**To:** Motor design
**Subject:** Kick-off, servo motor for a robot builder

A builder of industrial robots needs a self-cooled AC synchronous servo motor with holding brake and resolver for one axis of its new arm. It will take 6,000 a year and bolt each to its own gearbox. The hall is dusty, with some splashing water, at 0 to 40 °C.

**Performance**
- 27 Nm at stall, 15.5 Nm continuous at 3,000 rpm, 80 Nm peak; safe to 5,000 rpm
- Customer's drive: 400 V mains, 22 A continuous, 70 A peak
- Unpowered torque ripple within 1% of stall torque
- Rotor inertia up to 110 kg cm²
- Brake holds 35 Nm without current and releases on 24 V ±10%
- 2,000 N across the middle of the shaft end for 20,000 hours at a mean 1,250 rpm

**Interfaces**
- Flange with the pilot and bolt circle of FF215 in IEC 60072: 192 mm square, pilot 180 j6 × 4, four 14 mm holes on a 215 mm circle
- Shaft end 38 k6 × 80, key 10 × 8 × 70, M12 centre thread
- Runout: shaft 0.05 mm, pilot and face 0.10 mm
- Customer's cables: M40 × 1.5, six poles; M23 × 1, twelve poles. Both outlets must turn by at least 150°

**Limits**
- Body no wider than the flange; connectors included, 280 mm behind the flange face and 180 mm above the axis
- 30 kg
- IP64, class F insulation
- Resolver replaceable without disturbing bearings or winding

**Cost:** €600 ex works, tooling spread over three years.

We have winding, machining, grinding, press and assembly shops. Our regular suppliers cover sand, gravity and pressure casting, forging, extrusion, plastics and rubber moulding, sheet metal, cut film and gaskets, magnets, bearings, brakes and connectors.

## Design

## What the ratings ask for

The motor gives 15.5 Nm × 314 rad/s = 4.9 kW with no fan, so the body must shed its own losses. The worst mechanical cases are 80 Nm peak torque and 2,000 N at mid shaft end, 40 mm in front of the flange.

## Spending the 192 mm square

The flange fixes the width, and cost and torque both depend on how much of it is iron and copper.

| Choice | Taken | Rejected, and why |
|---|---|---|
| Body | Bare lamination stack between two shields | Stack in a 6 mm aluminium housing: with the same yoke, slot depth falls from 22.3 to about 16.4 mm, and there is one more large piece to buy |
| Shields | Die-cast aluminium | Grey iron adds about 4.5 kg over the four castings; a milled rear shield starts as a 7.6 kg billet |
| Front bearing | 6208 | 6008, same bore: about 3,500 hours |
| Fixed bearing | Rear, beside the brake | Front: the stack's ±0.25 mm would enter the brake's 0.4 mm gap |

The stack is 80 mm long. Its corners step in by 30 mm to clear the flange bolts. Four M8 × 160 screws run through it from the rear shield and engage 17.5 mm of thread in the front shield. At 15 Nm each pulls about 15 / (0.2 × 0.008) = 9.4 kN. Friction at 0.1 and 90 mm radius then carries 4 × 9,400 × 0.1 × 0.09 = 340 Nm, against 80 Nm. Two 8 mm spring pins clock the shields and earth the sheets.

## Torque from 76 mm of active iron

The rotor is 116 mm over its magnets. Stall torque needs a shear of 27 / (2 × π × 0.058² × 0.076) = 17 kPa at that surface, which is reasonable without a fan.

- **Winding:** 36 slots, eight poles, 36 coils of seven turns. I reckon on 1.4 Nm/A hot, so stall takes 27 / 1.4 = 19 A. Six turns would give 1.2 Nm/A and need 22.5 A, more than the drive has. Peak is 63 A × 1.4 = 88 Nm, less saturation.
- **Voltage:** about 90 V per 1,000 rpm gives 270 V at 3,000 rpm, within reach of 400 V mains.
- **Heat:** at about 0.2 Ω a phase hot, stall loses 3 × 19² × 0.2 = 217 W. At 3,000 rpm copper loses 3 × 11² × 0.2 = 73 W and iron an estimated 150 W, much the same total.
- **Ripple:** slots and poles repeat every 5°. Three magnet rows, stepped by 1.67°, cancel most of it.
- **Inertia:** the rotor comes to about 92 kg cm². Filling the windows between its spokes would add about 28 and break the limit.

A magnet weighs 20 g and pulls outward with 0.020 × 0.0565 × 524² = 310 N at 5,000 rpm. On the glue, over 864 mm², that is 0.36 N/mm²; the spin test must show that it holds this when hot. A 0.3 mm glass bandage backs up the glue, with its edges trapped between end plates and thin steel rings. Running clearance is 0.7 mm.

## Shaft, bearings and the brake's gap

The bearings stand 160.5 mm apart, with the load 63.5 mm in front. The front one carries 2,000 × 224 / 160.5 = 2,790 N. With a catalogue rating of 32.5 kN, life is (32.5 / 2.79)³ = 1,580 million turns, or 21,000 hours at 1,250 rpm. Bending at its seat is 2,000 × 63.5 on 40 mm diameter, 20 N/mm². A notch factor of 3 for the fit and the shoulder makes that 60, and peak torque adds 6 in shear: light for C45, which bears about 250 in rotating bending.

The front bearing floats against a 300 N wave washer. A hot aluminium hub outgrows the steel ring by about 0.05 mm for 60 K, so an O-ring in the bore stops creep as well as sealing. The rear 6206 stands 0.2 mm proud of its pocket and is clamped by a plate.

The permanent magnet brake sits in the rear shield. Its two pole lands have a mean radius of 49 mm. With an estimated net pull of 2,660 N and friction of 0.34 it holds 2,660 × 0.049 × 0.34 = 44 Nm; it is rated at 43. A picked shim between its hub and the shaft's shoulder sets the gap.

## Keeping the resolver within reach

The resolver has its own housing behind the rear shield, under a cover with four screws. Three clamps hold its stator and a nut its rotor, so it comes out with bearings and winding untouched.

## How each piece is made

At 6,000 a year casting dies and lamination tools pay. The rotor sheet is 111.2 mm over its lugs and comes out of the 118 mm stator bore, so the active core sheets share one strip.

| Piece | Material | Process | What it asks of the shape |
|---|---|---|---|
| Front and rear shields, resolver housing | Aluminium A380 | Die cast, turned, drilled, tapped | Draft, walls near 4 mm, 0.6 mm stock |
| Resolver cover | Aluminium A380 | Die cast, one face cut | Cored screw holes |
| Stator, end and rotor laminations | Electrical steel M400-50A | Stamped | One 0.5 mm gauge |
| Slot liner | PET laminate, class F | Die cut, hot formed | Constant section |
| Slot wedge, separator | PET laminate, class F | Channel cut to length | Constant section |
| Shaft | Steel C45 | Turned, milled, ground | Steps fall from one collar |
| Rotor end plate | Aluminium 6061-T6 | Turned from tube, drilled | Same piece at both ends |
| Bandage ring | Stainless steel 304 | Drawn, pierced | Shallow cup |
| Bearing plate | Steel DC01 | Stamped, zinc plated | Flat |
| Cover gasket | FKM | Die cut | Flat |
| Label | PET | Die cut | Flat |

Bearings, brake, resolver, connectors, magnets, O-rings and fasteners are bought.

## Leads that let the rear end come off

Phase leads of 4 mm² run from the M40 connector to a keyed plug on the winding. Their loop reaches while the rear shield stands 80 mm off the stack. Earth has its own screw in the rear shield. Brake, resolver and temperature sensor each have an in-line plug.

## Assembly and service

1. Bond and pin the stack, wind and impregnate it, and press it on to the front shield.
2. Press the core on the shaft; add magnets, bandage, front bearing and brake hub; balance.
3. Fit the brake in the rear shield and this shield on the rotor. Clamp the rear bearing and check the gap.
4. Lower the unit into the stator on guides, stop 80 mm short, mate the phase plug, close and tighten.
5. Fit the resolver housing and the resolver, zero it, fit the signal connector and close the cover.

Service reverses this from the rear. A new resolver must be zeroed again.

## Check against the brief

| Target | Verdict |
|---|---|
| 27 / 15.5 / 80 Nm; class F | To be tested, above all the winding's temperature in air at 40 °C |
| 22 A, 70 A | Stall met by calculation: 19 A. Peak not shown: 63 A gives 80 Nm only if saturation takes less than 9%, which has to be worked out; the phase plug is rated 65 A peak, so if more is needed, a stronger plug must go in |
| 5,000 rpm | To be tested by spinning; the front bearing is rated 5,600 |
| Ripple 0.27 Nm | To be tested; estimate under 0.1 Nm |
| Inertia 110 kg cm² | Met: about 92 |
| 2,000 N, 20,000 hours | Not shown: 21,000 from the load alone, about 20,000 with the rotor's weight of some 70 N, so no margin is left for magnetic pull. That and the grease's life in the hot hub must be worked out with the bearing's maker; if the life falls short, a stronger bearing or a longer-lasting grease must go in |
| Brake 35 Nm | To be tested with the stiffer spring of the next row; rated 43 Nm with the present one, and depends on friction. A hot magnet pulls less, so the maker must also give the torque at running temperature; below 35 Nm, a larger brake is needed |
| Release on 24 V ±10% from 0 °C | Missed by estimate: the full tolerance holds only with the coil above 10 °C; colder, it needs the nominal 24 V. The armature needs a stiffer return spring, to be worked out with the brake's maker and tested at 0 °C; it will take some of the 8 Nm held in hand |
| Flange, shaft end, cable threads | Met: four 14 mm holes on 215 mm; shaft end 38 k6 × 80 with key 10 × 8 × 70 and M12; M40 × 1.5 with six poles, M23 × 1 with twelve; the pilot is turned to j6, +0.014/-0.011. An easier ±0.014 would pass its lower limit by 0.003 mm, so the finishing cut is held closer, which costs some gauging |
| Runout | To be tested; pilot and front bearing bore are turned in one chucking |
| Width, 280 mm, 180 mm | Met: body 192; 248 with the signal outlet turned back; 159 above the axis |
| 30 kg | Met: 24 kg specified, about 26 by adding up the pieces; to be weighed |
| Outlets turn 150° | Met by each alone: 270° and 180°; one pairing clashes, see below |
| IP64 | To be tested |
| Resolver replaceable | Met |
| 6,000 a year | Suits the chosen tooling |
| €600 | Not costed: pieces, labour and tooling over 18,000 motors must be priced before release; served by the missing housing, the nested sheets and the common end plate |

There are three weak spots, all still open. The front bearing's own seals are the only shaft seal, so the gearbox must keep its oil. Oil that got past them could reach the brake and let the arm drop, so a radial shaft seal whose lip can run dry must go in ahead of the bearing; its room, a hard track for it on the shaft and its friction heat have to be worked out. With the power outlet turned back and the signal outlet turned across behind it, the cable plugs clash. Turned sideways, the power outlet reaches 4 mm past the flange's edge. The customer has yet to say whether its arm needs either position; if it does, the outlets must be moved.

## Open points

The model that follows doesn't yet have these:

- **Oil barrier and cold brake release:** both hold up its release.

design.py (build123d, millimetres) builds the pieces and their assembly, and ends with product, the parts list, where each made piece names the folder of its shop programs. Its other words: bodies: what moves as one, the first standing still; joins: how the copies of a body hold; joints: a tree, each at 0 in the pose drawn; holds_by: the pair that keeps a setting, or hand, or load; stops: copies that meet at the end of a range; cables: drawn only; order: each copy with the way it comes from, and how far; show: about six seconds of the product at work; stands: false if it is held, hung or bolted down; mounted: what a wall, door or bench holds; in_place: wound, tied or threaded where it sits; carries: the load of its use; yearly: how many are made in a year; spec: the ratings, loads, sizes and flows of such a product; drives: what moves each axis; tolerances: datums, sizes and fits that matter, by piece. Part 1 of 3:

FILE: design.py
"""Housingless AC synchronous servo motor: 192 mm flange, 27 Nm, 3000 rpm, holding brake, resolver.

Pieces on the shaft's axis are built about their own z, which points to the rear; their y is up.
Names that end in _X are stations along the shaft, from the flange face.
"""
from functools import cache
from math import cos, hypot, lcm, radians, sin, sqrt, tan

from build123d import *


# Body
FRAME = 192
AXIS_HEIGHT = FRAME / 2
STEP = 66  # the corners step in to here, for the flange bolts
LOBE_R, STEP_R = 10, 9
LOBE_AT = (FRAME / 2 - LOBE_R, STEP - LOBE_R)
STACK_X, STACK_LENGTH, HOUSING_X = 37, 80, 189
REAR_X = STACK_X + STACK_LENGTH  # the shields bear on the stack with their whole joint faces
# Stator and rotor cores are gauged under the press, and sheets are added or left out to give their length within 0.25
SEAM = 0.8  # the line of sealant at each of these joints
TIE_AT, TIE_HOLE, TIE_SEAT_X = LOBE_AT[::-1], 9, 179.5
WALL, WEB, BOSS = 4, 4.5, 13  # of the castings
SPIGOT_D, SPIGOT_INSIDE, SPIGOT_WIDTH = 184, 90, 22  # four lugs centre each shield in the stack
STACK_PIN, PIN_BOSS = (8, 100, 0.75), 14  # two spring pins, ISO 13337, earth the sheets and clock the shields
PIN_PROUD = (STACK_PIN[1] - STACK_LENGTH) / 2
PIN_DEPTH, PIN_CORE = PIN_PROUD + 1, STACK_PIN[0] - 0.6
FIT = 0.06  # play of a register on the diameter
CORD, GROOVE_WIDTH, GROOVE_DEPTH = 1.5, 2, 1.15  # O-rings
STOCK = 0.6  # left on the castings for machining
DRAFT, CORE_DRAFT = 0.8, 2
LEAD_IN = 0.5

# Front shield: flange FF215 to IEC 60072
FLANGE_CORNERS, FLANGE_CORNER_R, EAR, PARTING = 240, 4, 12, 5.5
PARTING_STEP = 0.25  # the die's parting leaves a line round the flange
EAR_CORE_AT, EAR_CORE, EAR_CORE_ANGLE = (88.3, 68.7), (12, 6), 14  # cored from behind, beside each bolt's seat
BOLT_CIRCLE, BOLT_HOLE = 215, 14
PILOT_D, PILOT_HEIGHT, PILOT_BORE, DISH_DEPTH = 180, 4, 168, 7
HUB_FACE_X, HUB_FACE_D = 2, 100
HUB_D, HUB_END_X, HUB_CHAMFER = 90, 33, 2
RIBS, RIB = 8, 3.5
FRONT_BEARING = (40, 80, 18)  # 6208
FRONT_BEARING_X = 14.5  # it floats against a wave washer
CREEP_RING, CREEP_GROOVE_X = 79.5, 17.5  # an O-ring seals its outer ring and keeps it from creeping when the hub is hot
CIRCLIP_X, CIRCLIP_T, CIRCLIP_GROOVE = 10, 2.5, (83.5, 2.65)  # DIN 472 80 x 2.5
TIE_LENGTH, TIE_THREAD = 160, 20

# Rear shield
REAR_LENGTH, TIE_SEAT, TIE_ROOM, TIE_BLEND = HOUSING_X - REAR_X, TIE_SEAT_X - REAR_X, 11, 4
REAR_DRAFT, REAR_CORE_DRAFT = 0.6, 1.1
REAR_BEARING, REAR_BEARING_X = (30, 62, 16), 176  # 6206
BRAKE_SEAT, BRAKE_WALL, BRAKE_PILOT = REAR_BEARING_X - REAR_X, 5, 1
NIP = 0.2  # the outer ring, 15.88 to 16 wide, stands proud of its pocket for the plate to clamp it
REAR_TOP = BRAKE_SEAT + REAR_BEARING[2] - NIP  # the bearing hub ends level with the register
REAR_HUB_D, REGISTER_D, REGISTER_HEIGHT = 72, 134, REAR_TOP - REAR_LENGTH
DOWEL, DOWEL_SEAT, DOWEL_BOSS = (8, 16), 10, 14  # it clocks the resolver housing, and is shut in between the two
DOWEL_PRESS, DOWEL_PLAY = 0.02, 0.1  # in the shield and in the housing
HOUSING_SEAL = 136  # bore of the O-ring under the resolver housing
BRAKE_SCREWS, BRAKE_SCREW_R = 6, 47
PLATE_SCREWS, PLATE_SCREW_R = 3, 39
PLATE_D, PLATE_BORE, PLATE_T = 94, 55, 2.66
EARTH_AT, EARTH_SEAT = (-71, 38), 55
TERMINAL_T, TERMINAL_LENGTH, TERMINAL_BARREL, EARTH_WASHER = 1, 15, 5.6, (5.3, 10, 0.6)
EYE_SPACER = (8.4, 15, 4)
SENSOR_WAY_R, SENSOR_WAY_ANGLE, SENSOR_WAY = 60, 135, (12, 5.5)  # a slot that passes the sensor's plug
POWER_X, POWER_Y, POWER_PAD = 140, -26, 44
POWER_WAY, SIGNAL_WAY, SLEEVE_T = 25, 15, 1  # holes for the leads, and the sleeves that line them

# Resolver housing and cover
HOUSING_LENGTH = 34.5
HOUSING_FLATS, HOUSING_CORNER, HOUSING_WAIST = 155, 37.5, 52
HOUSING_CORNER_R, HOUSING_WAIST_R = 8, 10
HOUSING_SCREW_AT, NOTCH_SEAT, NOTCH_ROOM, NOTCH_BOSS = (-35, 70), 28.5, 5.2, 17
COVER_SCREW_AT, COVER_BOSS = (32, 69.5), 16
HOUSING_WEB, HOUSING_WEB_T, RESOLVER_HUB_D = 11.5, 4, 63
WEB_WAY_R, WEB_WAY, GROMMET_BORE = 47, 12, 9  # it passes the sensor's plug too
SIGNAL_X, SIGNAL_Y, SIGNAL_PAD = 207, 16, 30
GASKET_T, GASKET_GAP = 1.3, 1  # 60 Shore A, soft enough not to bow the cover between its screws
GASKET_STOP = (5.3, 9, GASKET_GAP)  # a washer in the gasket at each screw sets its squeeze
COVER_X = HOUSING_X + HOUSING_LENGTH + GASKET_GAP
COVER_RIM, COVER_DRAFT = 11, 1.5
COVER_HEIGHT, COVER_CROWN_D, COVER_WALL, COVER_SEAT = 14, 100, 3, 5

# Stator
SHEET, END_SHEETS = 0.5, 4
STATOR_SHEETS = round(STACK_LENGTH / SHEET) - 2 * END_SHEETS
SPIGOT_HEIGHT = END_SHEETS * SHEET - 0.3  # the lugs only centre: they stop short of the recess's floor
IRON_X, IRON_LENGTH = STACK_X + END_SHEETS * SHEET, STATOR_SHEETS * SHEET
BORE, SLOTS, TOOTH, PIN_HOLE = 118, 36, 5.6, STACK_PIN[0]
VARNISH, SHEET_LINE = 0.1, 0.05
SLOT_MOUTH, SLOT_NECK_R, SLOT_END_R = 2.6, 60.8, 79
SLOT_PITCH = 360 / SLOTS
SLOT_R = SLOT_END_R * sin(radians(SLOT_PITCH / 2)) - TOOTH / 2
LINER_T, LINER_CUFF = 0.25, 3
LINER_LENGTH = IRON_LENGTH + 2 * LINER_CUFF
CAP_T, CAP_LAP, CAP_BEND = 0.5, 3.5, 0.4  # wedges and separators are channels whose legs lap the liner
PAPER_T, PAPER_ROOM = 0.25, 0.4  # phase paper, and the room on each side of it
COIL_SPAN, LAYER_R, COIL_FLARE = 4, 71.5, (67, 74.5, 82)  # two layers, seven turns a coil
COIL_STRAIGHT, COIL_SLANT, COIL_NOSE = 4, 14, 6
WINDING_END_X = IRON_X + IRON_LENGTH + COIL_STRAIGHT + COIL_SLANT + COIL_NOSE
LINKS_R, LINKS_SIZE = 76, 6
SENSOR, SENSOR_ANGLE = (4, 10, 4), 160  # it lies under a coil's nose, 6 from the links
LABEL_X, LABEL_Y, LABEL = 71, 3, (35, 47, 0.2)

# Rotor
KEY_ANGLE = 225
POLES, MAGNET_ROWS, MAGNET_T, MAGNET_ARC, MAGNET_LENGTH = 8, 3, 3, 36, 25
STAGGER = 360 / lcm(SLOTS, POLES) / MAGNET_ROWS  # from row to row, so that their cogging cancels
CORE_X, ROTOR_SHEETS, CORE_D, CORE_BORE = IRON_X, STATOR_SHEETS, 110, 44
CORE_LENGTH = ROTOR_SHEETS * SHEET
MAGNET_PLAY = (CORE_LENGTH - MAGNET_ROWS * MAGNET_LENGTH) / (MAGNET_ROWS + 1)  # at each end of each row; glue fills it
CORE_HUB_D, CORE_YOKE_D, SPOKE, LUG = 55, 92, 6, 0.6
ROD_R, RODS, ROD_LENGTH = 48, 4, 94
ROD_NUT = (7, 3.2, 1)  # across flats, height, locking collar
GLUE = 0.03
MAGNET_R = CORE_D / 2 + MAGNET_T
BANDAGE_T, BANDAGE_DROP = 0.3, 0.8
END_PLATE_BORE, END_PLATE_WEB, END_PLATE_RIM_D, END_PLATE_HEIGHT, END_PLATE_LIP = 88, 5, 108, 12, 9
RING_T, RING_START, RING_BEND, RING_HOLE = 0.61, 3.5, 1.5, 108

# Shaft: end 38 k6 x 80 to DIN 748, centre hole DIN 332 DS M12, keys DIN 6885 A
END_D, END_LENGTH, END_CHAMFER = 38, 80, 1.5
END_FIT = 0.01  # ground to the middle of k6
CENTRE_THREAD, CENTRE_DRILL, CENTRE_CONE = 28, 37, 16  # depths
CENTRE_HOLE = 6.7  # in the other end
KEY, SMALL_KEY = (10, 8, 5), (5, 5, 3)  # width, height, depth in the shaft
KEY_LENGTH, KEY_X = 70, -40
PRESS, BEARING_PRESS = 0.04, 0.012  # on the diameter
COLLAR_D, BRAKE_SHOULDER_D, BRAKE_SHAFT_D, WAIST_D = 50, 42, 36, 35.6
BRAKE_KEY_LENGTH, RESOLVER_KEY_LENGTH = 22, 12
SHAFT_CLIP_T, SHAFT_CLIP_GROOVE = 1.5, (28.6, 1.6)  # DIN 471 30 x 1.5
NUT_THREAD, NUT_LENGTH = 15, 9  # M15 x 1

# Brake and resolver
PLATE_X = REAR_BEARING_X + REAR_BEARING[2]
BRAKE_D, BRAKE_BORE, BRAKE_LENGTH, BRAKE_BACK = 112, 54, 34, 10
BRAKE_GAP = 0.4  # in the middle of the rear bearing's end play: 0.3 under the wave washer, 0.5 under a pull on the shaft
BRAKE_X = REAR_BEARING_X - BRAKE_LENGTH
ARMATURE_T, BRAKE_SPRING_T, BRAKE_FLANGE_T, BRAKE_HUB_LENGTH = 5, 1.5, 5.2, 26
BRAKE_HUB_X = BRAKE_X - BRAKE_GAP - ARMATURE_T - BRAKE_SPRING_T - BRAKE_FLANGE_T
BRAKE_SHIM = (36.1, 45, 0.5)  # DIN 988, picked in steps of 0.05 to set the gap
SHIM_X = BRAKE_HUB_X - BRAKE_SHIM[2]
BRAKE_KEY_X = BRAKE_HUB_X + BRAKE_HUB_LENGTH / 2
RESOLVER_D, RESOLVER_BORE, RESOLVER_ROTOR_D, RESOLVER_LENGTH = 52, 17, 32, 24
RESOLVER_RIM_D, RESOLVER_RIM_T, CLAMPS, CLAMP_R = 57, 2, 3, 32
RESOLVER_RECESS_R = RESOLVER_RIM_D / 2 + 0.5
CLAMP, CLAMP_STEP = (3.2, 9, 3), 0.3
HEEL_GAP = 0.15  # under each clamp's heel, 0.04 to 0.26 over the tolerances, so that its toe always lands first
RESOLVER_PROUD = CLAMP_STEP + HEEL_GAP  # the rim stands proud of the housing, for the clamps to bear on
RESOLVER_LEDGE = RESOLVER_RIM_T - RESOLVER_PROUD
RESOLVER_END_X = HOUSING_X + HOUSING_LENGTH + RESOLVER_PROUD
RESOLVER_X = RESOLVER_END_X - RESOLVER_LENGTH

# Connectors, from the middle of the foot, mouth toward -x: M40 x 1.5 for power, M23 x 1 for signals
POWER = dict(foot=40, corner=3, seat=5, shoulder=9.6, collar=15, screw=16, screw_d=4, tapped=6.2, wall=8, head=8.4, neck=34, floor=3, way=POWER_WAY,
             axis=41.2, thread=40, mouth=74, swing=(-90, 180))
SIGNAL = dict(foot=26, corner=2, seat=4, shoulder=8.5, collar=12, screw=10, screw_d=3, tapped=4.8, wall=6.4, head=6.4, neck=21, floor=2, way=SIGNAL_WAY,
              axis=28, thread=23, mouth=41, swing=(-180, 0))
BARREL_R, BARREL_FRONT, BARREL_SPLIT, BARREL_LUG, BARREL_BACK, SHELL_SCREW = 22, 57, 12.5, 17, 20.5, 15.5
BARREL_RIB, BARREL_RIB_AT, BARREL_TAB = 5, (16.5, 11), (14, 11, 0.5)  # on the elbow's back
NECK_RING, NECK_RING_Z, NECK_LUG = 37, 17.3, 3.5
POWER_PIN_R, BRAKE_PIN_AT, POWER_PIN_TIP, POWER_PIN_END = 6.8, 8, 68, 24
SIGNAL_BARREL_R, SIGNAL_BARREL_FRONT, SIGNAL_PIN_TIP, SIGNAL_PIN_END = 13.5, 25, 37, 14
SIGNAL_BOSS, SIGNAL_BOSS_AT, SHELL_SEAM = (5.6, 14), (-17, 11.3), 0.4
POWER_Z, SIGNAL_Z = FRAME, AXIS_HEIGHT + HOUSING_FLATS / 2

# Tapped holes: thread -> pitch; clearance holes
PITCH = {3: 0.5, 4: 0.7, 5: 0.8, 6: 1, 8: 1.25, 12: 1.75}
DRILL_POINT, FLAT_POINT = 118, 180
CLEAR = {3: 3.4, 4: 4.5, 5: 5.5, 6: 6.6, 8: 9}
HOUSING_THREAD, COVER_THREAD, PLATE_THREAD, CLAMP_THREAD, EARTH_THREAD, EYE_THREAD = 13, 12, 9, 8.5, 12, 15  # depths


def polar(r, angle):
    return r * cos(radians(angle)), r * sin(radians(angle))


def around(r, count, start=0):
    return [polar(r, start + i * 360 / count) for i in range(count)]


def quartered(x, y):
    """A point and its three turns by a right angle."""
    return [(x, y), (-y, x), (-x, -y), (y, -x)]


def lean(depth, angle):
    return depth * tan(radians(angle))


def outline(*points, plane=Plane.XY):
    """A polygon; a point's third number rounds that corner."""
    corners = [p[:2] for p in points]
    if sum(a[0] * b[1] - b[0] * a[1] for a, b in zip(corners, corners[1:] + corners[:1])) < 0:
        corners.reverse()
    with BuildSketch(plane) as sketch:
        Polygon(*corners, align=None)
        for x, y, radius in (p for p in points if len(p) == 3):
            fillet(sketch.vertices().sort_by_distance((x, y))[0], radius)
    return sketch.sketch


def section(*points):
    """Half a section (r, z) to revolve about z."""
    return outline(*points, plane=Plane.XZ)


def band(r0, r1, z0, z1):
    return section((r0, z0), (r1, z0), (r1, z1), (r0, z1))


def fourfold(*points):
    return [(*quartered(*p[:2])[turn], *p[2:]) for turn in range(4) for p in points]


def drafted(sketch, z0, z1, angle, blend=0):
    """A prism from z0 to z1 whose walls lean in by the angle; blend rounds its far end."""
    with BuildPart() as prism:
        extrude(sketch, amount=abs(z1 - z0))
        draft(prism.faces().filter_by(Plane.XY, reverse=True), Plane.XY, angle)
        if blend:
            fillet(prism.edges().group_by(Axis.Z)[-1], blend)
    return Pos(0, 0, z0) * (prism.part if z1 > z0 else prism.part.mirror(Plane.XY))


def cone(d, z0, z1, angle=CORE_DRAFT):
    """A cored hole or a boss, d across at z0."""
    with BuildPart() as pin:
        revolve(section((0, z0), (d / 2, z0), (d / 2 - lean(abs(z1 - z0), angle), z1), (0, z1)), Axis.Z)
    return pin.part


def collar(d, z0, z1):
    """A low round step that is blended into the face at z0."""
    r, under = d / 2, z0 - (1 if z1 > z0 else -1)
    with BuildPart() as step:
        revolve(section((0, under), (r + 1, under), (r + 1, z0), (r, z0, 0.6), (r - lean(abs(z1 - z0), 4), z1), (0, z1)), Axis.Z)
    return step.part


def drill_depth(thread, depth):
    return depth + 1.5 * PITCH[thread] + 0.1


def tapped(thread, depth, drilled=None, point=DRILL_POINT):
    """A blind tapped hole down from z = 0, with the drill's point."""
    r, core, bottom = thread / 2, (thread - PITCH[thread]) / 2, drilled or drill_depth(thread, depth)
    with BuildPart() as hole:
        revolve(section((0, 0), (r, 0), (r, -depth), (core, -depth), (core, -bottom), (0, -bottom - lean(core, 90 - point / 2))), Axis.Z)
    return hole.part


def drilled(d, depth):
    """A blind hole down from z = 0, with a lead-in and the drill's point."""
    r = d / 2
    with BuildPart() as hole:
        revolve(section((0, 0), (r + LEAD_IN, 0), (r, -LEAD_IN), (r, -depth), (0, -depth - lean(r, 90 - DRILL_POINT / 2))), Axis.Z)
    return hole.part


def flange_outline(inset=0):
    with BuildSketch() as flange:
        Rectangle(FRAME - 2 * inset, FRAME - 2 * inset)
        Circle(FLANGE_CORNERS / 2 - inset, mode=Mode.INTERSECT)
        fillet(flange.vertices(), FLANGE_CORNER_R - inset)
    return flange.sketch


def body_outline(inset=0):
    half, step = FRAME / 2 - inset, STEP - inset
    return outline(*fourfold((half, step, LOBE_R - inset), (step, step, STEP_R + inset), (step, half, LOBE_R - inset)))


def housing_outline(inset=0):
    half, corner, waist = HOUSING_FLATS / 2 - inset, HOUSING_CORNER - 0.6 * inset, HOUSING_WAIST - 0.75 * inset
    return outline(*fourfold((half, corner, HOUSING_CORNER_R - inset), (waist, waist, HOUSING_WAIST_R + inset), (corner, half, HOUSING_CORNER_R - inset)))


def softened(sketch, radius):
    """The sketch with its sharp corners rounded."""
    with BuildSketch() as soft:
        add(sketch)
        edges = soft.wire().order_edges()
        sharp = [a @ 1 for a, b in zip(edges, edges[1:] + edges[:1]) if (a % 1).dot(b % 0) < 0.999]
        fillet([soft.vertices().sort_by_distance(corner)[0] for corner in sharp], radius)
    return soft.sketch


def shield_room(connector=False):
    """A shield's inside at its mouth: an even wall, with the spigot's lugs and the bosses of tie screws, pins and eyes."""
    wall, step, lug = FRAME / 2 - WALL, STEP - WALL, SPIGOT_WIDTH / 2
    x, y = (v - BOSS / 2 for v in TIE_AT)
    points = fourfold((wall, step, LOBE_R - WALL), (step, step, STEP_R + WALL), (step, y, 2.5), (x, y, BOSS / 2 - 0.5), (x, wall, 2.5),
                      (lug + 3, wall, 3), (lug, SPIGOT_INSIDE, 3), (-lug, SPIGOT_INSIDE, 3), (-lug - 3, wall, 3))
    if connector:  # the top lug thickens and runs on under the connector's seat
        end, under = POWER_Y - POWER_PAD / 2, FRAME / 2 - POWER["wall"]
        points[7:9] = (end + POWER_PAD + 3, SPIGOT_INSIDE, 3), (end + POWER_PAD, under, 3), (end + 1, under, 3), (end - 3, wall, 3)
    x, y = (v - PIN_BOSS / 2 for v in LOBE_AT)
    for way in (1, -1):
        lobe = points.index((way * wall, way * step, LOBE_R - WALL))
        points[lobe:lobe + 1] = (way * wall, way * y, 2.5), (way * x, way * y, PIN_BOSS / 2 - 0.5), (way * x, way * step, 2.5)
    return outline(*points)


def housing_room(connector=False):
    """The inside of the resolver housing, its gasket and its cover."""
    with BuildSketch() as room:
        add(housing_outline(WALL + 0.5))
        for places, d in ((HOUSING_SCREWS, NOTCH_BOSS), (COVER_SCREWS, COVER_BOSS)):
            with Locations(*places):
                Circle(d / 2, mode=Mode.SUBTRACT)
        if connector:  # the wall thickens under the connector's seat
            start, top = SIGNAL_Y - SIGNAL_PAD / 2, HOUSING_FLATS / 2
            add(outline((start, top - SIGNAL["wall"]), (COVER_SCREW_AT[0], top - SIGNAL["wall"]), (COVER_SCREW_AT[0], top), (start - 10, top)), mode=Mode.SUBTRACT)
    return softened(room.sketch, 2)


def corner_room(x, y, room, far=40):
    """The room for a screw head at (x, y), open toward both near edges."""
    sx, sy = (1 if v > 0 else -1 for v in (x, y))
    return outline((x - sx * room, y - sy * room, room - 0.5), (x + sx * far, y - sy * room), (x + sx * far, y + sy * far), (x - sx * room, y + sy * far))


def tie_room():
    """The notch for a tie screw's head, blended into the shield's two faces."""
    (x, y), room, far = TIE_AT, TIE_ROOM, FRAME / 2 + 10
    return outline((x - room, y - room, room - 0.5), (STEP - 2.5, y - room, TIE_BLEND), (STEP + 5, y - room - 6.5), (far, y - room - 6.5), (far, far),
                   (x - room - 16, far), (x - room, FRAME / 2 - 3, TIE_BLEND))


def top_plane(height, y, z):
    """Where a connector stands on a casting."""
    return Plane((y, height, z), x_dir=(0, 0, 1), z_dir=(0, 1, 0))


def foot_screws(size):
    return quartered(size["screw"], size["screw"])


TIES, EYES = quartered(*TIE_AT), quartered(*LOBE_AT)[::2]
PINS, DOWEL_AT = EYES, quartered(*COVER_SCREW_AT)[2]
FLANGE_BOLTS = around(BOLT_CIRCLE / 2, 4, 45)
CLAMP_ANGLES = [30 + i * 360 / CLAMPS for i in range(CLAMPS)]
BRAKE_HOLES, PLATE_HOLES, CLAMP_HOLES = around(BRAKE_SCREW_R, BRAKE_SCREWS), around(PLATE_SCREW_R, PLATE_SCREWS, 90), [polar(CLAMP_R, a) for a in CLAMP_ANGLES]
HOUSING_SCREWS, COVER_SCREWS = quartered(*HOUSING_SCREW_AT), quartered(*COVER_SCREW_AT)
SENSOR_WAY_AT, WEB_WAY_AT = polar(SENSOR_WAY_R, SENSOR_WAY_ANGLE), polar(WEB_WAY_R, SENSOR_WAY_ANGLE)
SEAT_R = FRONT_BEARING[1] / 2
CORE_MEET = 17  # where the two cores of the front bearing's bore meet


# ---------------------------------------------------------------- castings

def front_casting():
    """The front shield as it leaves the die, z from the flange face."""
    top, face, dish, hub = STACK_X + SPIGOT_HEIGHT + STOCK, HUB_FACE_X - STOCK, PILOT_BORE / 2, HUB_D / 2
    with BuildSketch() as ear_core:
        SlotOverall(*EAR_CORE)
    with BuildPart() as room:  # for the end winding, round the bearing hub
        add(drafted(shield_room(), top, WALL - STOCK, 1.2, 1))
        revolve(section((0, 0), (dish + 4, 0), (dish + 1.5, DISH_DEPTH + WEB, 7), (hub + 0.8, HUB_FACE_X + 1 + WALL, 1.5), (hub, HUB_END_X - HUB_CHAMFER),
                        (hub - HUB_CHAMFER, HUB_END_X), (0, HUB_END_X)), Axis.Z, mode=Mode.SUBTRACT)
        with PolarLocations(0, RIBS, 180 / RIBS):
            add(hub_rib(hub - 2, 66, DISH_DEPTH - 2, 23, DISH_DEPTH + 1), mode=Mode.SUBTRACT)
    with BuildPart() as casting:
        add(drafted(flange_outline(), PARTING, -STOCK, CORE_DRAFT))
        add(drafted(flange_outline(PARTING_STEP), PARTING, EAR, DRAFT))
        add(drafted(body_outline(PARTING_STEP), PARTING, STACK_X + STOCK, DRAFT))
        add(collar(PILOT_D + 3 * STOCK, -STOCK, -PILOT_HEIGHT - STOCK))
        add(cone(SPIGOT_D + 2 * STOCK, STACK_X + STOCK, top, 3))
        # the dished face, rising again to the hub
        revolve(section((0, -PILOT_HEIGHT - STOCK), (dish, -PILOT_HEIGHT - STOCK), (dish - 1.5, DISH_DEPTH, 5), (HUB_FACE_D / 2 + 0.3, HUB_FACE_X + 1),
                        (HUB_FACE_D / 2 - 0.2, face), (0, face)), Axis.Z, mode=Mode.SUBTRACT)
        add(room.part, mode=Mode.SUBTRACT)
        revolve(section((0, face), (SEAT_R - STOCK, face), (SEAT_R - STOCK - 0.45, CORE_MEET), (SEAT_R - STOCK, HUB_END_X), (0, HUB_END_X)), Axis.Z, mode=Mode.SUBTRACT)
        with Locations(*FLANGE_BOLTS):
            add(cone(BOLT_HOLE - 0.6, -STOCK, EAR, 2.5), mode=Mode.SUBTRACT)
        with Locations(*TIES):
            add(cone(6.7, STACK_X + STOCK, WALL - 1.5, 1.1), mode=Mode.SUBTRACT)
        with Locations(*PINS):
            add(cone(PIN_CORE, STACK_X + STOCK, WALL, 1.1), mode=Mode.SUBTRACT)
        with PolarLocations(0, 4), Locations(Pos(*EAR_CORE_AT) * Rot(0, 0, -EAR_CORE_ANGLE), Pos(*EAR_CORE_AT[::-1]) * Rot(0, 0, 90 + EAR_CORE_ANGLE)):
            add(drafted(ear_core.sketch, EAR, WALL, 3, 1), mode=Mode.SUBTRACT)
    return casting.part


def hub_rib(r0, r1, base, high, low):
    """A drafted rib along x that falls from the hub to the web."""
    crest = RIB / 2 - lean(high - base, CORE_DRAFT)
    with BuildPart() as rib:
        extrude(outline((-RIB / 2, base), (RIB / 2, base), (crest, high), (-crest, high), plane=Plane.YZ.offset(r0)), amount=r1 - r0)
        extrude(section((r0, base), (r1, base), (r1, low), (r0 + 12, low + 6, 10), (r0 + 3, high), (r0, high)), amount=RIB, both=True, mode=Mode.INTERSECT)
    return rib.part


def spigot_profile(start):
    """(r, height over the joint face) as turned, from the inside outward."""
    r = SPIGOT_D / 2
    return [(start, SPIGOT_HEIGHT), (r - 0.3, SPIGOT_HEIGHT), (r, SPIGOT_HEIGHT - LEAD_IN), (r, 0), (FLANGE_CORNERS / 2, 0)]


def pilot_profile(start):
    """(r, height over the flange face): pilot 180 j6."""
    r = PILOT_D / 2
    return [(start, PILOT_HEIGHT), (r - 0.8, PILOT_HEIGHT), (r, PILOT_HEIGHT - 0.8), (r, 0), (FLANGE_CORNERS / 2 + 3, 0)]


def register_profile(start):
    """(r, height over the rear shield's back)."""
    r = REGISTER_D / 2
    return [(start, REGISTER_HEIGHT), (r - LEAD_IN, REGISTER_HEIGHT), (r, REGISTER_HEIGHT - LEAD_IN), (r, 0), (FLANGE_CORNERS / 2, 0)]


def turned_off(profile, face, way):
    """The section that the lathe takes off beyond a profile; way is 1 where it looks toward +z."""
    return section(*[(r, face + way * h) for r, h in (*profile, (profile[-1][0], 10), (profile[0][0], 10))])


def make_front_shield():
    groove_r, groove_end = CIRCLIP_GROOVE[0] / 2, CIRCLIP_X + CIRCLIP_GROOVE[1]
    with BuildPart() as shield:
        add(front_casting())
        revolve(turned_off(pilot_profile(0), 0, -1), Axis.Z, mode=Mode.SUBTRACT)
        revolve(turned_off(spigot_profile(0), STACK_X, 1), Axis.Z, mode=Mode.SUBTRACT)
        # hub face, and the bearing bore 80 H7 with the circlip's groove
        revolve(section((0, 0), (HUB_FACE_D / 2 + 2, 0), (HUB_FACE_D / 2 + 2, HUB_FACE_X), (SEAT_R + LEAD_IN, HUB_FACE_X), (SEAT_R, HUB_FACE_X + LEAD_IN),
                        (SEAT_R, CIRCLIP_X), (groove_r, CIRCLIP_X), (groove_r, groove_end), (SEAT_R, groove_end),
                        (SEAT_R, HUB_END_X - LEAD_IN), (SEAT_R + LEAD_IN, HUB_END_X), (0, HUB_END_X)), Axis.Z, mode=Mode.SUBTRACT)
        revolve(band(0, SEAT_R + GROOVE_DEPTH, CREEP_GROOVE_X, CREEP_GROOVE_X + GROOVE_WIDTH), Axis.Z, mode=Mode.SUBTRACT)
        with Locations(*[(x, y, STACK_X) for x, y in PINS]):
            add(drilled(PIN_HOLE, PIN_DEPTH), mode=Mode.SUBTRACT)
        with Locations(*FLANGE_BOLTS):
            Hole(BOLT_HOLE / 2)
        with Locations(*[(x, y, STACK_X) for x, y in TIES]):
            add(tapped(8, TIE_THREAD), mode=Mode.SUBTRACT)
    return shield.part


def seat_pad(y, width, height, end, angle):
    """The raised seat of a connector, from the parting to end, with stock on its top."""
    top, foot = height + STOCK / 2 + lean(end, angle), height - 2
    return drafted(outline((y - width / 2 - 3, foot), (y + width / 2 + 3, foot), (y + width / 2, top), (y - width / 2, top)), -STOCK, end, angle)


BRAKE_LIP = BRAKE_SEAT - STOCK - BRAKE_PILOT
TIE_CORES_MEET, PIN_CORE_DEPTH = TIE_SEAT / 2, 50


def rear_casting():
    """The rear shield as it leaves the die, z from its joint face."""
    low, high, back, floor = -SPIGOT_HEIGHT - STOCK, REAR_TOP + STOCK, REAR_LENGTH + STOCK, BRAKE_SEAT - STOCK
    register, dish, pilot, ceiling = REGISTER_D / 2, BRAKE_SEAT + BRAKE_WALL, BRAKE_D / 2 - STOCK, REAR_LENGTH - WALL
    with BuildPart() as room:  # for the end winding and the brake
        add(drafted(shield_room(connector=True), low, ceiling, REAR_CORE_DRAFT, 1))
        revolve(section((0, floor), (pilot - 0.4, floor), (pilot, BRAKE_LIP), (register + 1, BRAKE_LIP, 3), (register + 1.5, ceiling, 1),
                        (register + 4, ceiling), (register + 4, back), (0, back)), Axis.Z, mode=Mode.SUBTRACT)
        for x, y in TIES:
            add(drafted(corner_room(x, y, TIE_ROOM + WALL), back, TIE_SEAT - WALL, 3), mode=Mode.SUBTRACT)
        with Locations(DOWEL_AT):
            add(cone(DOWEL_BOSS, back, REAR_LENGTH - DOWEL_SEAT - 7), mode=Mode.SUBTRACT)
        with Locations(EARTH_AT):
            add(cone(11, back, EARTH_SEAT), mode=Mode.SUBTRACT)
        with Locations(*HOUSING_SCREWS):
            add(cone(11, back, REAR_LENGTH - HOUSING_THREAD - 6), mode=Mode.SUBTRACT)
    with BuildPart() as hollow:  # the dish round the bearing hub
        revolve(section((REAR_HUB_D / 2, high), (REAR_HUB_D / 2 + 0.7, dish, 1.5), (register - 4, dish, 1), (register - 3.3, high)), Axis.Z)
        with Locations(*PLATE_HOLES):
            add(cone(11, dish, high, 3), mode=Mode.SUBTRACT)
    with BuildPart() as casting:
        add(drafted(body_outline(), -STOCK, back, REAR_DRAFT))
        add(seat_pad(POWER_Y, POWER_PAD, FRAME / 2, POWER_X - REAR_X + POWER_PAD / 2, REAR_DRAFT))
        add(cone(SPIGOT_D + 2 * STOCK, -STOCK, low, 3))
        add(collar(REGISTER_D + 3 * STOCK, back, high))
        add(room.part, mode=Mode.SUBTRACT)
        add(hollow.part, mode=Mode.SUBTRACT)
        add(cone(REAR_BEARING[1] - STOCK, high, floor, 2.3), mode=Mode.SUBTRACT)
        with PolarLocations(0, len(TIES)):
            add(drafted(tie_room(), back, TIE_SEAT, 3, 1), mode=Mode.SUBTRACT)
        with Locations(*PINS):
            add(cone(PIN_CORE, -STOCK, PIN_CORE_DEPTH, 1.1), mode=Mode.SUBTRACT)
        with Locations(*TIES):
            add(tie_core(), mode=Mode.SUBTRACT)
        # cored leads for the tapped holes and the dowel
        for places, d, z0, z1 in ((EYES, 6.5, back, REAR_LENGTH - EYE_THREAD - 1.8), (HOUSING_SCREWS, 4, back, REAR_LENGTH - HOUSING_THREAD + 2),
                                  (PLATE_HOLES, 4, high, REAR_TOP - PLATE_THREAD - 1), ([EARTH_AT], 4, EARTH_SEAT, EARTH_SEAT + EARTH_THREAD - 1),
                                  ([DOWEL_AT], DOWEL[0] - 1, back, REAR_LENGTH - DOWEL_SEAT)):
            with Locations(*places):
                add(cone(d, z0, z1, 2.6), mode=Mode.SUBTRACT)
    return casting.part


def tie_core():
    """Two pins, one from each half of the die."""
    mouth = TIE_HOLE / 2 - 0.2
    with BuildPart() as core:
        revolve(section((0, -STOCK), (mouth, -STOCK), (mouth - 1, TIE_CORES_MEET), (mouth, TIE_SEAT), (0, TIE_SEAT)), Axis.Z)
    return core.part


SEAT_DEPTH = 9  # of the drill for the leads


def connector_seat(size, plane):
    """What the mill takes for a connector: the face of its pad, the way for its leads, and four threads that end blind, as they lie outside its O-ring."""
    r = size["way"] / 2
    with BuildPart() as way:
        revolve(section((0, 0), (r, 0), (r, -SEAT_DEPTH), (0, -SEAT_DEPTH - lean(r, 90 - DRILL_POINT / 2))), Axis.Z)
    with BuildPart() as seat:
        with Locations(plane):
            Box(size["foot"] + 20, size["foot"] + 20, 3, align=(Align.CENTER, Align.CENTER, Align.MIN))
            add(way.part)
            with Locations(*foot_screws(size)):
                add(tapped(size["screw_d"], size["tapped"], point=FLAT_POINT))
    return seat.part


def make_rear_shield():
    seat, pilot = REAR_BEARING[1] / 2, (BRAKE_D + FIT) / 2
    with BuildPart() as shield:
        add(rear_casting())
        revolve(turned_off(spigot_profile(0), 0, -1), Axis.Z, mode=Mode.SUBTRACT)
        revolve(turned_off(register_profile(0), REAR_LENGTH, 1), Axis.Z, mode=Mode.SUBTRACT)
        # the brake's pilot, the bearing bore 62 H7 and the housing's O-ring groove
        revolve(section((0, BRAKE_LIP), (pilot + LEAD_IN, BRAKE_LIP), (pilot, BRAKE_LIP + LEAD_IN), (pilot, BRAKE_SEAT), (seat, BRAKE_SEAT), (seat, REAR_TOP - LEAD_IN),
                        (seat + LEAD_IN, REAR_TOP), (0, REAR_TOP)), Axis.Z, mode=Mode.SUBTRACT)
        revolve(band(HOUSING_SEAL / 2, HOUSING_SEAL / 2 + GROOVE_WIDTH, REAR_LENGTH - GROOVE_DEPTH, REAR_LENGTH), Axis.Z, mode=Mode.SUBTRACT)
        for places, d in ((TIES, TIE_HOLE), (BRAKE_HOLES, CLEAR[6])):
            with Locations(*places):
                Hole(d / 2)
        with BuildSketch(Plane.XY.offset(BRAKE_LIP - 1)), Locations(SENSOR_WAY_AT):
            SlotOverall(*SENSOR_WAY, rotation=SENSOR_WAY_ANGLE + 90)
        extrude(amount=REAR_LENGTH - BRAKE_LIP, mode=Mode.SUBTRACT)
        with Locations(*[Plane((x, y, 0), z_dir=(0, 0, -1)) for x, y in PINS]):
            add(drilled(PIN_HOLE, PIN_DEPTH), mode=Mode.SUBTRACT)
        with Locations((*DOWEL_AT, REAR_LENGTH)):
            add(drilled(DOWEL[0] - DOWEL_PRESS, DOWEL_SEAT + 1), mode=Mode.SUBTRACT)
        for places, z, d, depth in ((PLATE_HOLES, REAR_TOP, 5, PLATE_THREAD), (HOUSING_SCREWS, REAR_LENGTH, 5, HOUSING_THREAD), (EYES, REAR_LENGTH, 8, EYE_THREAD)):
            with Locations(*[(x, y, z) for x, y in places]):
                add(tapped(d, depth), mode=Mode.SUBTRACT)
        with Locations(Plane((*EARTH_AT, EARTH_SEAT), z_dir=(0, 0, -1))):
            add(tapped(5, EARTH_THREAD), mode=Mode.SUBTRACT)
        add(connector_seat(POWER, top_plane(FRAME / 2, POWER_Y, POWER_X - REAR_X)), mode=Mode.SUBTRACT)
    return shield.part


COVER_BOSS_CORE = 19  # from the front; it ends under the drill's point


def housing_casting():
    """The resolver housing as it leaves the die, z from its front face."""
    top, register, floor = HOUSING_LENGTH + STOCK, REGISTER_D / 2, HOUSING_WEB + HOUSING_WEB_T
    with BuildPart() as room:  # round the resolver's hub
        add(drafted(housing_room(connector=True), top, REGISTER_HEIGHT + 3, 1.2, 1))
        revolve(section((0, 0), (register + 2, 0), (register + 2, REGISTER_HEIGHT + 2.5), (register - 9, floor, 5), (RESOLVER_HUB_D / 2 + 0.8, floor, 1.5), (RESOLVER_HUB_D / 2, top), (0, top)),
                Axis.Z, mode=Mode.SUBTRACT)
        with Locations(*CLAMP_HOLES):
            add(cone(8.5, floor, top, 2), mode=Mode.SUBTRACT)
    with BuildPart() as casting:
        add(drafted(housing_outline(), -STOCK, top, DRAFT))
        add(seat_pad(SIGNAL_Y, SIGNAL_PAD, HOUSING_FLATS / 2, SIGNAL_X - HOUSING_X + SIGNAL_PAD / 2, DRAFT))
        add(room.part, mode=Mode.SUBTRACT)
        # room for the bearing plate
        revolve(section((0, -STOCK), (register - STOCK, -STOCK), (register - STOCK - 0.4, REGISTER_HEIGHT + 1), (register - 10.5, HOUSING_WEB, 3), (0, HOUSING_WEB)), Axis.Z, mode=Mode.SUBTRACT)
        add(cone(RESOLVER_D - STOCK, top, HOUSING_WEB), mode=Mode.SUBTRACT)
        with Locations(WEB_WAY_AT):
            add(cone(WEB_WAY, floor, HOUSING_WEB, 5), mode=Mode.SUBTRACT)
        for x, y in HOUSING_SCREWS:
            add(drafted(corner_room(x, y, NOTCH_ROOM), top, NOTCH_SEAT, 3), mode=Mode.SUBTRACT)
        with Locations(*HOUSING_SCREWS):  # cast to size
            add(cone(CLEAR[5] + 2, -STOCK, NOTCH_SEAT), mode=Mode.SUBTRACT)
        with Locations(*COVER_SCREWS):  # cored from both ends
            add(cone(CLEAR[5] + 2, -STOCK, COVER_BOSS_CORE), mode=Mode.SUBTRACT)
            add(cone(4, top, HOUSING_LENGTH - COVER_THREAD + 0.5, 2.4), mode=Mode.SUBTRACT)
    return casting.part


def make_resolver_housing():
    register, bore, rim, ledge = (REGISTER_D + FIT) / 2, (RESOLVER_D + FIT) / 2, RESOLVER_RECESS_R, HOUSING_LENGTH - RESOLVER_LEDGE
    with BuildPart() as housing:
        add(housing_casting())
        revolve(section((FRAME, 0), (register + LEAD_IN, 0), (register, LEAD_IN), (register, REGISTER_HEIGHT + 0.5), (0, REGISTER_HEIGHT + 0.5), (0, -5), (FRAME, -5)), Axis.Z, mode=Mode.SUBTRACT)
        # back face and the resolver's seat
        revolve(section((FRAME, HOUSING_LENGTH), (rim, HOUSING_LENGTH), (rim, ledge), (bore + LEAD_IN, ledge), (bore, ledge - LEAD_IN), (bore, 0), (0, 0), (0, HOUSING_LENGTH + 5),
                        (FRAME, HOUSING_LENGTH + 5)), Axis.Z, mode=Mode.SUBTRACT)
        for places, d, depth in ((COVER_SCREWS, 5, COVER_THREAD), (CLAMP_HOLES, 3, CLAMP_THREAD)):
            with Locations(*[(x, y, HOUSING_LENGTH) for x, y in places]):
                add(tapped(d, depth), mode=Mode.SUBTRACT)
        with Locations(Plane((*DOWEL_AT, 0), z_dir=(0, 0, -1))):  # one of the cored holes is opened for the dowel
            add(drilled(DOWEL[0] + DOWEL_PLAY, DOWEL[1] - DOWEL_SEAT + 1), mode=Mode.SUBTRACT)
        add(connector_seat(SIGNAL, top_plane(HOUSING_FLATS / 2, SIGNAL_Y, SIGNAL_X - HOUSING_X)), mode=Mode.SUBTRACT)
    return housing.part


COVER_INSET = lean(HOUSING_LENGTH, DRAFT)


def cover_casting():
    """The cover as it leaves the die, z from its sealing face."""
    crown, ceiling = COVER_CROWN_D / 2, COVER_RIM - COVER_WALL
    with BuildPart() as casting:
        add(drafted(housing_outline(COVER_INSET), -STOCK, COVER_RIM, COVER_DRAFT, 1.5))
        add(drafted(housing_room(), -STOCK, ceiling, 3, 1), mode=Mode.SUBTRACT)
        # a low crown over the shaft nut
        revolve(section((0, COVER_RIM), (crown + 5, COVER_RIM), (crown, COVER_HEIGHT, 5), (0, COVER_HEIGHT)), Axis.Z)
        revolve(section((0, ceiling), (crown + 4, ceiling), (crown - 1, COVER_HEIGHT - COVER_WALL, 4), (0, COVER_HEIGHT - COVER_WALL)), Axis.Z, mode=Mode.SUBTRACT)
        with Locations(*COVER_SCREWS):
            add(cone(10.4, COVER_RIM, COVER_SEAT, 4), mode=Mode.SUBTRACT)
            add(cone(CLEAR[5] + 0.8, COVER_SEAT, -STOCK, 4), mode=Mode.SUBTRACT)
        with Locations(*HOUSING_SCREWS):  # the idle corners are cored from inside
            add(cone(8, -STOCK, ceiling, 3.5), mode=Mode.SUBTRACT)
    return casting.part


def make_resolver_cover():
    with BuildPart() as cover:
        add(cover_casting())
        split(bisect_by=Plane.XY, keep=Keep.TOP)
    return cover.part


# ---------------------------------------------------------------- flat pieces

def make_cover_gasket():
    with BuildPart() as gasket:
        with BuildSketch():
            add(housing_outline(COVER_INSET))
            add(housing_room(), mode=Mode.SUBTRACT)
            with Locations(*COVER_SCREWS):
                Circle(GASKET_STOP[1] / 2, mode=Mode.SUBTRACT)
        extrude(amount=GASKET_T)
    return gasket.part


def make_bearing_plate():
    with BuildPart() as plate:
        with BuildSketch():
            Circle(PLATE_D / 2)
            Circle(PLATE_BORE / 2, mode=Mode.SUBTRACT)
            with Locations(*PLATE_HOLES):
                Circle(CLEAR[5] / 2, mode=Mode.SUBTRACT)
        extrude(amount=PLATE_T)
    return plate.part


def make_label():
    with BuildPart() as label:
        with BuildSketch():
            RectangleRounded(*LABEL[:2], 2)
        extrude(amount=LABEL[2])
    return label.part


# ---------------------------------------------------------------- stator

def slot_half(r, inset=0):
    """Half the slot's width at r, between parallel teeth."""
    half = radians(SLOT_PITCH / 2)
    return (r * sin(half) - TOOTH / 2 - inset) / cos(half)


def slot_outline(start, inset=0):
    """The slot along x, from start to its round bottom."""
    half, radius = SLOT_PITCH / 2, SLOT_R - inset
    x, y = polar(radius, 90 + half)
    with BuildSketch() as slot:
        with BuildLine():
            Polyline((SLOT_END_R + x, y), (start, slot_half(start, inset)), (start, -slot_half(start, inset)), (SLOT_END_R + x, -y))
            ThreePointArc((SLOT_END_R + x, -y), (SLOT_END_R + radius, 0), (SLOT_END_R + x, y))
        make_face()
    return slot.sketch


def sheet_blank(bore):
    with BuildSketch() as blank:
        add(body_outline(VARNISH))
        Circle(bore / 2, mode=Mode.SUBTRACT)
        with Locations(*TIES):
            Circle(TIE_HOLE / 2, mode=Mode.SUBTRACT)
        with Locations(*quartered(*LOBE_AT)):  # two for the spring pins, two for the stacking fixture
            Circle(PIN_HOLE / 2, mode=Mode.SUBTRACT)
    return blank.sketch


def slot_with_mouth():
    with BuildSketch() as slot:
        add(slot_outline(SLOT_NECK_R))
        with Locations((BORE / 2, 0)):
            Rectangle(2 * (SLOT_NECK_R - BORE / 2), SLOT_MOUTH)
    return slot.sketch


def make_stator_lamination():
    with BuildPart() as sheet:
        with BuildSketch():
            add(sheet_blank(BORE))
            with PolarLocations(0, SLOTS):
                add(slot_with_mouth(), mode=Mode.SUBTRACT)
        extrude(amount=SHEET)
    return sheet.part


def make_end_lamination():
    """Four at each end of the stack form the recess for a shield's spigot."""
    with BuildPart() as sheet:
        extrude(sheet_blank(SPIGOT_D + FIT), amount=SHEET)
    return sheet.part


def make_joint_sealant():
    with BuildPart() as rim:
        with BuildSketch():
            add(body_outline())
            add(body_outline(VARNISH), mode=Mode.SUBTRACT)
        extrude(amount=SEAM)
    return rim.part


def make_stator_varnish():
    """The resin on the stack's outside closes the edges of the sheets, and shows them as fine lines."""
    half, length = FRAME / 2, STACK_LENGTH - 2 * SEAM
    steps = 2 * round(length / (2 * SHEET))
    lines = [(half - SHEET_LINE * (i % 2), i * length / steps) for i in range(steps + 1)]
    with BuildPart() as film:
        sweep(section((half - VARNISH, 0), *lines, (half - VARNISH, length)), path=body_outline().wire())
    return film.part


def make_slot_liner():
    with BuildPart() as liner:
        with BuildSketch(Plane.XY.offset(-LINER_CUFF)):
            add(slot_outline(SLOT_NECK_R))
            add(slot_outline(SLOT_NECK_R, LINER_T), mode=Mode.SUBTRACT)
        extrude(amount=LINER_LENGTH)
    return liner.part


def cap_outline(r):
    """A channel across the slot at r; its legs lie in the liner and point to the slot's bottom."""
    tip, inside = r + CAP_LAP, LINER_T + CAP_T
    half = [(r, slot_half(r, LINER_T), CAP_BEND + CAP_T), (tip, slot_half(tip, LINER_T)), (tip, slot_half(tip, inside)), (r + CAP_T, slot_half(r + CAP_T, inside), CAP_BEND)]
    return outline(*half, *[(x, -y, *bend) for x, y, *bend in half[::-1]], plane=Plane.XY.offset(-LINER_CUFF))


def make_slot_wedge():
    with BuildPart() as wedge:
        extrude(cap_outline(SLOT_NECK_R), amount=LINER_LENGTH)
    return wedge.part


def make_slot_separator():  # between the two coil sides in a slot
    with BuildPart() as separator:
        extrude(cap_outline(LAYER_R), amount=LINER_LENGTH)
    return separator.part

COIL_TURN, COIL_CREST, LAYER_PARTING = COIL_SPAN * SLOT_PITCH / 2, COIL_STRAIGHT + COIL_SLANT, PAPER_T / 2 + PAPER_ROOM


def across_coil(r0, r1, w0, w1, z, angle):
    """A section from r0 to r1, with these half widths, z beyond the iron's rear end."""
    return outline((r0, -w0), (r1, -w1), (r1, w1), (r0, w0), plane=Plane((0, 0, IRON_LENGTH + z), x_dir=(*polar(1, angle), 0), z_dir=(0, 0, 1)))


def make_coil():
    """A lap coil: one side at the mouth of a slot, the other at the bottom of the fourth slot on."""
    (low, mid, high), middle = COIL_FLARE, IRON_LENGTH / 2
    in_cap = lambda r: slot_half(r, LINER_T + CAP_T) - CAP_BEND
    spread = lambda r0, r1: across_coil(r0, r1, lean(r0, SLOT_PITCH / 2) - 0.8, lean(r1, SLOT_PITCH / 2) - 0.8, COIL_CREST, 0)
    mouth = (SLOT_NECK_R + CAP_T, LAYER_R - LAYER_PARTING, in_cap(SLOT_NECK_R + CAP_T), slot_half(LAYER_R - LAYER_PARTING, LINER_T))
    bottom = (LAYER_R + LAYER_PARTING, SLOT_END_R + 2, in_cap(LAYER_R + LAYER_PARTING), SLOT_R - LINER_T - 0.6)
    with BuildPart() as coil:
        for layer, angle, flared in ((mouth, -COIL_TURN, (low, mid - LAYER_PARTING)), (bottom, COIL_TURN, (mid + LAYER_PARTING, high))):
            extrude(across_coil(*layer, -middle, angle), amount=middle + COIL_STRAIGHT)
            loft([across_coil(*layer, COIL_STRAIGHT, angle), spread(*flared)], ruled=True)
        extrude(spread(low, high), amount=COIL_NOSE)
        fillet(coil.edges().group_by(Axis.Z)[-1], 2.5)
        mirror(about=Plane.XY.offset(middle))
    return coil.part


@cache
def make_rear_phase_paper():
    """A band between the two layers of the end winding, and a leaf wherever two phases lie side by side: the coils stand in groups of two and one."""
    (low, mid, high), start, end = COIL_FLARE, Vector(*polar(LAYER_R, COIL_TURN), IRON_LENGTH + COIL_STRAIGHT), Vector(COIL_FLARE[1], 0, IRON_LENGTH + COIL_CREST)
    waist = [(hypot(p.X, p.Y), p.Z) for p in (start + (end - start) * share for share in (0, 0.3, 0.6, 0.98))]
    thin = lambda r0, r1, z, angle, w=PAPER_T: across_coil(r0, r1, w, w, z, angle)
    with BuildPart() as leaf:
        loft([thin(SLOT_NECK_R, LAYER_R + 0.3, COIL_STRAIGHT + 0.1, -COIL_TURN), thin(low + 0.2, mid + 0.3, COIL_CREST, 0)], ruled=True)
        loft([thin(LAYER_R - 0.3, high, COIL_STRAIGHT + 0.1, COIL_TURN), thin(mid - 0.3, high - 0.2, COIL_CREST, 0)], ruled=True)
        extrude(thin(low, high, COIL_CREST - 0.1, 0, 2 * PAPER_T), amount=COIL_NOSE)
    with BuildPart() as paper:
        revolve(section(*[(r - PAPER_T / 2, z) for r, z in waist], *[(r + PAPER_T / 2, z) for r, z in waist[::-1]]), Axis.Z)
        with Locations(*[Rot(0, 0, (i + 0.5) * SLOT_PITCH) for i in range(SLOTS) if i % 3]):
            add(leaf.part, clean=False)
    return paper.part


def make_front_phase_paper():
    with BuildPart() as paper:
        mirror(make_rear_phase_paper(), about=Plane.XY.offset(IRON_LENGTH / 2))
    return paper.part


def make_stack_pin():  # 8.5 across when free; drawn as fitted
    d, length, wall = STACK_PIN
    with BuildPart() as pin:
        revolve(section((d / 2 - wall, 0), (d / 2 - 0.4, 0), (d / 2, 1.5), (d / 2, length - 1.5), (d / 2 - 0.4, length), (d / 2 - wall, length)), Axis.Z)
        Box(d, 1, length, align=(Align.MIN, Align.CENTER, Align.MIN), mode=Mode.SUBTRACT)
    return pin.part


def make_winding_links():  # the sleeved links between the coils, and the star point
    with BuildPart() as links:
        r0, r1 = LINKS_R - LINKS_SIZE / 2, LINKS_R + LINKS_SIZE / 2
        revolve(section((r0, 0, 1.5), (r1, 0, 1.5), (r1, LINKS_SIZE, 1.5), (r0, LINKS_SIZE, 1.5)), Axis.Z)
    return links.part


def make_temperature_sensor():
    with BuildPart() as sensor:
        Box(*SENSOR, align=(Align.CENTER, Align.CENTER, Align.MIN))
        fillet(sensor.edges().filter_by(Axis.Y), 1)
    return sensor.part


# ---------------------------------------------------------------- rotor

def shaft_profile():
    """(r, x) along the shaft's outside, from the driven end."""
    end, front, core = (END_D + END_FIT) / 2, (FRONT_BEARING[0] + BEARING_PRESS) / 2, (CORE_BORE + PRESS) / 2
    hub, rear, clip = (BRAKE_SHAFT_D + PRESS) / 2, (REAR_BEARING[0] + BEARING_PRESS) / 2, SHAFT_CLIP_GROOVE[0] / 2
    nose, nut, c = (RESOLVER_BORE - 0.02) / 2, NUT_THREAD / 2, LEAD_IN
    collar_x, core_end, hub_end = FRONT_BEARING_X + FRONT_BEARING[2], CORE_X + CORE_LENGTH, BRAKE_HUB_X + BRAKE_HUB_LENGTH
    tail = RESOLVER_END_X + NUT_LENGTH
    return [(end - END_CHAMFER, -END_LENGTH), (end, END_CHAMFER - END_LENGTH), (end, 0), (front - c, 0), (front, c), (front, collar_x),
            (COLLAR_D / 2, collar_x), (COLLAR_D / 2, CORE_X), (core, CORE_X), (core, core_end), (BRAKE_SHOULDER_D / 2, core_end + 3), (BRAKE_SHOULDER_D / 2, SHIM_X),
            (hub, SHIM_X), (hub, hub_end), (WAIST_D / 2, hub_end + 1), (WAIST_D / 2, REAR_BEARING_X), (rear, REAR_BEARING_X), (rear, PLATE_X),
            (clip, PLATE_X), (clip, PLATE_X + SHAFT_CLIP_GROOVE[1]), (rear, PLATE_X + SHAFT_CLIP_GROOVE[1]), (rear, RESOLVER_X - 1), (rear - 1, RESOLVER_X),
            (nose, RESOLVER_X), (nose, RESOLVER_END_X - 3), (nut, RESOLVER_END_X - 2), (nut, tail - 0.8), (nut - 0.8, tail)]


# Station, length, the shaft's radius there, and the key's section
END_KEYWAY, BRAKE_KEYWAY = (KEY_X, KEY_LENGTH, END_D / 2, KEY), (BRAKE_KEY_X, BRAKE_KEY_LENGTH, BRAKE_SHAFT_D / 2, KEY)
RESOLVER_KEYWAY = (RESOLVER_X + RESOLVER_LENGTH / 2 - 1, RESOLVER_KEY_LENGTH, RESOLVER_BORE / 2, SMALL_KEY)
KEYWAYS = [END_KEYWAY, BRAKE_KEYWAY, RESOLVER_KEYWAY]


def make_shaft():
    profile = shaft_profile()
    with BuildPart() as shaft:
        revolve(section((0, -END_LENGTH), *profile, (0, profile[-1][1])), Axis.Z)
        with Locations(Plane((0, 0, -END_LENGTH), z_dir=(0, 0, -1))):
            add(tapped(12, CENTRE_THREAD, CENTRE_DRILL), mode=Mode.SUBTRACT)
        for x, d, way in ((-END_LENGTH, CENTRE_CONE, 1), (profile[-1][1], CENTRE_HOLE, -1)):
            revolve(section((0, x), (d / 2, x), (0, x + way * lean(d / 2, 60))), Axis.Z, mode=Mode.SUBTRACT)
        for x, length, r, (width, height, depth) in KEYWAYS:
            with BuildSketch(Plane((r - depth, 0, x), x_dir=(0, 0, 1), z_dir=(1, 0, 0))):
                SlotOverall(length, width)
            extrude(amount=height, mode=Mode.SUBTRACT)
    return shaft.part


def make_key(keyway):
    _, length, _, (width, height, _) = keyway
    with BuildPart() as key:
        with BuildSketch():
            SlotOverall(length, width)
        extrude(amount=height)
        chamfer(key.edges().group_by(Axis.Z)[0] + key.edges().group_by(Axis.Z)[-1], width / 20)
    return key.part


def hub_keyway(keyway, length):
    """The groove along z for a key, through a hub."""
    _, _, r, (width, height, depth) = keyway
    with BuildPart() as groove:
        Box(r + height - depth + 0.3, width + 0.03, length, align=(Align.MIN, Align.CENTER, Align.MIN))
    return groove.part


def make_rotor_lamination():
    lug = CORE_D * sin(radians(180 / POLES - MAGNET_ARC / 2 - STAGGER)) - 0.2
    with BuildSketch() as windows:
        Circle(CORE_YOKE_D / 2)
        Circle(CORE_HUB_D / 2, mode=Mode.SUBTRACT)
        with PolarLocations(CORE_D / 4, POLES):
            Rectangle(CORE_D / 2, SPOKE, mode=Mode.SUBTRACT)
        fillet(windows.vertices(), 4)
    with BuildPart() as sheet:
        with BuildSketch():
            Circle(CORE_D / 2)
            with PolarLocations(CORE_D / 2, POLES, 180 / POLES):  # the outer rows of magnets lie against opposite sides of these lugs
                Rectangle(2 * LUG, lug)
            add(windows.sketch, mode=Mode.SUBTRACT)
            Circle(CORE_BORE / 2, mode=Mode.SUBTRACT)
            with PolarLocations(ROD_R, POLES):
                Circle(CLEAR[4] / 2, mode=Mode.SUBTRACT)
        extrude(amount=SHEET)
    return sheet.part


def make_magnet():
    with BuildPart() as magnet:
        revolve(band(CORE_D / 2 + GLUE, MAGNET_R, 0, MAGNET_LENGTH), Axis.Z, MAGNET_ARC)
    return magnet.part


def end_plate_profile():
    """(r, z) of the end plate's outside, from the core's face."""
    groove, lip = MAGNET_R - BANDAGE_DROP, MAGNET_R - BANDAGE_DROP + BANDAGE_T - 0.1
    return [(MAGNET_R, 0), (MAGNET_R, 1), (groove, RING_START), (groove, END_PLATE_LIP), (lip, END_PLATE_LIP + lip - groove), (lip, END_PLATE_HEIGHT - RING_BEND),
            (lip - RING_BEND, END_PLATE_HEIGHT)]


def make_end_plate():
    """Four plain and four tapped holes: one piece serves both ends."""
    rim, bore = END_PLATE_RIM_D / 2, END_PLATE_BORE / 2
    with BuildPart() as plate:
        revolve(section((bore, 0), *end_plate_profile(), (rim, END_PLATE_HEIGHT), (rim, END_PLATE_WEB), (bore, END_PLATE_WEB)), Axis.Z)
        with PolarLocations(ROD_R, RODS):
            Hole(2)
        with PolarLocations(ROD_R, RODS, 180 / RODS):
            Hole(CLEAR[4] / 2)
    return plate.part


def make_bandage():
    edge = end_plate_profile()[1:4]
    inside = [(r, -z) for r, z in edge[::-1]] + [(r, CORE_LENGTH + z) for r, z in edge]
    with BuildPart() as bandage:
        revolve(section(*inside, *[(r + BANDAGE_T, z) for r, z in inside[::-1]]), Axis.Z)
    return bandage.part


RING_R = MAGNET_R - BANDAGE_DROP + BANDAGE_T + GLUE


def make_bandage_ring():
    """A shallow drawn cup, pierced; z = 0 is the outside of its floor."""
    depth = END_PLATE_HEIGHT + RING_T - RING_START
    with BuildPart() as ring:
        revolve(section((RING_HOLE / 2, 0), (RING_R + RING_T, 0, RING_BEND + RING_T), (RING_R + RING_T, depth), (RING_R, depth), (RING_R, RING_T, RING_BEND), (RING_HOLE / 2, RING_T)), Axis.Z)
    return ring.part
